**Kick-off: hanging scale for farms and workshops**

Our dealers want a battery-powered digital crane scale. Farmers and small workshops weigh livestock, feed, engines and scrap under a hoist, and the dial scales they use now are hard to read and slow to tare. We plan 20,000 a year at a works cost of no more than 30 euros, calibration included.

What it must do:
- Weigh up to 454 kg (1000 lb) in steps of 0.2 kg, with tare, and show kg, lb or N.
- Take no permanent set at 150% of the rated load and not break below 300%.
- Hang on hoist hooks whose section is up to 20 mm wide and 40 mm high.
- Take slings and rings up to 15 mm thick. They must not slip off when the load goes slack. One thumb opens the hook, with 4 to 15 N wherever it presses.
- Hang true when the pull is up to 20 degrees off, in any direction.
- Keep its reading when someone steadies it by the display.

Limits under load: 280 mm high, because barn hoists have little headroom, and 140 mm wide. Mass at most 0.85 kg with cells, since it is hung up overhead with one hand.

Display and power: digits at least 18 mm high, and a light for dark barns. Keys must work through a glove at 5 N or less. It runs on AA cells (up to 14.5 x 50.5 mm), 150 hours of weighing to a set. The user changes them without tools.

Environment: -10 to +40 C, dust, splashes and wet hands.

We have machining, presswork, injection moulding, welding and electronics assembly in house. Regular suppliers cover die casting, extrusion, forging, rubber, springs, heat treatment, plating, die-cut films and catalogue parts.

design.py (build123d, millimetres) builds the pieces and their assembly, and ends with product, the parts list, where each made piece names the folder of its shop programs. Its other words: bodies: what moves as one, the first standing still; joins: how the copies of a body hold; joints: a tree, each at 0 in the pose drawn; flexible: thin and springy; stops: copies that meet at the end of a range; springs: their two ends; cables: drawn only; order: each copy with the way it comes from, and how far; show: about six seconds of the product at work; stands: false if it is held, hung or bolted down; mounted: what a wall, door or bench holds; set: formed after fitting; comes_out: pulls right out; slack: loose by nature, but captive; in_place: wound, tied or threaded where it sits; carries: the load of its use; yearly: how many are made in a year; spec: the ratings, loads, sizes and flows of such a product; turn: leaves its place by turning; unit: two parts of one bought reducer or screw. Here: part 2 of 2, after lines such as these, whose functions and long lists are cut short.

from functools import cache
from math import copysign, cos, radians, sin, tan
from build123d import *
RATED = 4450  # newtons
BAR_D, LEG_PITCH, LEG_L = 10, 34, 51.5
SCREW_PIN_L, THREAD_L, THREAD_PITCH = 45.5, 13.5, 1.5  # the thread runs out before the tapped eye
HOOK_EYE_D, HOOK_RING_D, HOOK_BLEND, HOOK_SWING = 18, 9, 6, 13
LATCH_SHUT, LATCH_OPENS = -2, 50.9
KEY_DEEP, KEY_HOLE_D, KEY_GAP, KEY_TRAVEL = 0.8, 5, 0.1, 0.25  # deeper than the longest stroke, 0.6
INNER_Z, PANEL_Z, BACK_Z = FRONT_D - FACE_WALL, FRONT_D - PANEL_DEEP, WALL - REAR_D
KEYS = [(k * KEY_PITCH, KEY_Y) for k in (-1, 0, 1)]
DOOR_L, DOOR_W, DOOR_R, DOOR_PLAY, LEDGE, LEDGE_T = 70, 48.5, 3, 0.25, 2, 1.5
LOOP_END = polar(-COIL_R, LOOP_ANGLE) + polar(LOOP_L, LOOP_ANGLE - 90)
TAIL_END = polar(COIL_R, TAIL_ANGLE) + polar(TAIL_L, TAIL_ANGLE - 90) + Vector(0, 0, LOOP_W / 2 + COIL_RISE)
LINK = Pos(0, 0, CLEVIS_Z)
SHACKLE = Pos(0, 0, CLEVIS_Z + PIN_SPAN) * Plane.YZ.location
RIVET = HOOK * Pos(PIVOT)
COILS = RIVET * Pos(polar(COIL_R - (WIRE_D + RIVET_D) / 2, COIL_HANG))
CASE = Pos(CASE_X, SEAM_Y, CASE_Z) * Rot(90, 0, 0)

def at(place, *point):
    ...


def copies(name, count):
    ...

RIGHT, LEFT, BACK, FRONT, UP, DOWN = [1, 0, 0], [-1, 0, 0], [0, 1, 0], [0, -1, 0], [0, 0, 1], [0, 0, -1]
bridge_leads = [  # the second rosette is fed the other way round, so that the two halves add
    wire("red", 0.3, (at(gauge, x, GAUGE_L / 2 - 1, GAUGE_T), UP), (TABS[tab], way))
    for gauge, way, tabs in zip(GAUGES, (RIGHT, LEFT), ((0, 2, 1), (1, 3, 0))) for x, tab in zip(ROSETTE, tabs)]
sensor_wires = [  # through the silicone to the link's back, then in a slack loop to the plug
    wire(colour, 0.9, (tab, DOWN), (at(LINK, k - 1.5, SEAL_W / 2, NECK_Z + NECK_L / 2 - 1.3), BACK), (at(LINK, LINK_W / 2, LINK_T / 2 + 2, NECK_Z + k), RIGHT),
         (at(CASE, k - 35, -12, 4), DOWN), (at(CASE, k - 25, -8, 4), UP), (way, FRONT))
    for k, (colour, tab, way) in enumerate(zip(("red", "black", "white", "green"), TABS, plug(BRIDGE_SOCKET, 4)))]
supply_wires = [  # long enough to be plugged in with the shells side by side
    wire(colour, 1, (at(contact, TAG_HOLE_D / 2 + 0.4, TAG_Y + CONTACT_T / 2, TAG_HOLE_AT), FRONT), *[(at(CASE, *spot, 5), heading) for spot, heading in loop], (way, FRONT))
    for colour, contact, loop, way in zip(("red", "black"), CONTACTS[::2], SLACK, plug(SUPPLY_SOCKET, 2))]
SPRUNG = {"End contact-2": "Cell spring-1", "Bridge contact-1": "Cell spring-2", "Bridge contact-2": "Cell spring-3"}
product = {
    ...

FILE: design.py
    "joints": [
        {"name": "unscrew", "type": "screw", "on": "shackle", "moves": "screw pin", "at": at(SHACKLE), "axis": FRONT, "pitch": THREAD_PITCH,
         "range": [0, 360 * (SCREW_PIN_L - LEG_PITCH) / THREAD_PITCH], "comes_out": True},
        {"name": "tilt", "type": "hinge", "on": "shackle", "moves": "scale", "at": at(SHACKLE), "axis": BACK, "slack": True},
        {"name": "pin", "type": "hinge", "on": "scale", "moves": "clevis", "at": at(LINK), "axis": RIGHT},
        {"name": "swing", "type": "hinge", "on": "scale", "moves": "hook", "at": at(LINK), "axis": RIGHT, "slack": True},
        {"name": "latch", "type": "hinge", "on": "hook", "moves": "latch", "at": at(RIVET), "axis": RIGHT, "range": [0, LATCH_OPENS]},
        *[{"name": name, "type": "slide", "on": "scale", "moves": f"key {k + 1}", "at": at(CASE, *KEYS[k], INNER_Z), "axis": BACK, "range": [0, KEY_TRAVEL]}
          for k, name in enumerate(("power", "tare", "unit"))],
    ],
    "stops": [{"joint": "latch", "at": end, "between": ["Latch-1", "Hook-1"]} for end in (0, LATCH_OPENS)],
    "springs": [{"copy": "Latch spring-1", "from": ["hook", at(COILS, LOOP_END)], "to": ["latch", at(COILS, TAIL_END)]}],
    "cables": bridge_leads + sensor_wires + supply_wires,
    "order": [
        {"put": ["Load link-1"]},
        *[{"put": [c], "path": [[3 * v for v in way], [0, 25, 0]]} for c, way in (("Strain gauge-1", RIGHT), ("Strain gauge-2", LEFT), ("Terminal strip-1", DOWN))],
        {"put": ["Gauge sealant-1"], "in_place": "poured"},
        {"group": "board", "steps": [
            {"put": ["Main board-1"]},
            *[{"put": [f"Key switch-{k}", f"Key switch stem-{k}"], "from": FRONT, "travel": 15} for k in (1, 2, 3)],
            {"put": ["Backlight-1"], "from": FRONT, "travel": 15},
            {"put": ["LCD-1"], "from": FRONT, "travel": 15}]},
        {"group": "front", "steps": [
            {"put": ["Front shell-1"]},
            {"put": ["Window pane-1"], "from": FRONT, "travel": 10},
            {"put": ["Overlay-1"], "from": FRONT, "travel": 10},
            {"put": ["Display gasket-1"], "from": BACK, "travel": 35},
            {"put": ["@board"], "from": BACK, "travel": 35},
            {"put": copies("Board screw", 4), "from": BACK, "travel": 35}]},
        {"put": ["@front"], "from": FRONT, "travel": 30},
        {"put": copies("Cover screw", 4)[:2], "from": FRONT, "travel": 30},
        *[{"group": contact, "steps": [{"put": [contact]}, {"put": [spring], "from": way, "travel": 10}]} for (contact, spring), way in zip(SPRUNG.items(), (RIGHT, LEFT, RIGHT))],
        {"group": "rear", "steps": [
            {"put": ["Rear shell-1"]},
            {"put": ["Sound membrane-1"], "from": FRONT, "travel": 30},
            *[{"put": [c], "from": BACK, "travel": 30} for c in ("End contact-1", *[f"@{contact}" for contact in SPRUNG])]]},
        {"put": ["@rear"], "from": BACK, "travel": 30},
        {"put": [*copies("Cover screw", 4)[2:], *copies("Case screw", 4)], "from": BACK, "travel": 45},
        {"group": "hook", "steps": [
            {"put": ["Hook-1"]},
            {"put": ["Latch spring-1"], "from": FRONT, "travel": 45},
            {"put": ["Latch-1"], "path": [[0, -4, 12], [0, -30, 20]]},
            {"put": ["Latch rivet-1"], "from": RIGHT, "travel": 25}]},
        {"put": ["@hook"], "from": DOWN, "travel": 40},
        {"put": ["Clevis pin-1"], "from": LEFT, "travel": 40},
        {"put": ["Circlip-1"], "from": LEFT, "travel": 10},
        {"put": ["Circlip-2"], "from": RIGHT, "travel": 10},
        {"put": ["Shackle-1"], "from": UP, "travel": 30},
        {"put": ["Screw pin-1"], "from": FRONT, "travel": 55},
        {"put": copies("Cell", 3), "from": BACK, "travel": 25},
        {"put": ["Battery door-1"], "turn": {"at": at(CASE, -DOOR_L / 2, 0, BACK_Z), "axis": UP, "angle": 15}, "path": [[4, 1, 0], [0, 25, 0]]},
    ],
    "show": [
        {"move": {"power": KEY_TRAVEL}, "seconds": 0.4},
        {"move": {"power": 0}, "light": True, "seconds": 0.6},
        {"move": {"latch": LATCH_OPENS}, "seconds": 1},
        {"move": {"latch": 0}, "seconds": 0.4},
        {"move": {"swing": 30, "tilt": 8}, "seconds": 1},
        {"move": {"swing": 0, "tilt": -5}, "seconds": 0.9},
        {"move": {"swing": HOOK_SWING, "tilt": 0}, "seconds": 0.7},
        {"move": {"tare": KEY_TRAVEL}, "seconds": 0.3},
        {"move": {"tare": 0, "unit": KEY_TRAVEL}, "seconds": 0.3},
        {"move": {"unit": 0}, "seconds": 0.4},
    ],
    "carries": [{"on": ["Hook-1"], "newtons": RATED}],
    "stands": False,
    "mounted": ["Shackle-1"],
    "spec": {"volts": 4.5, "run_hours": 150, "celsius": [-10, 40]},  # hours of weighing, with the backlight on or off
}
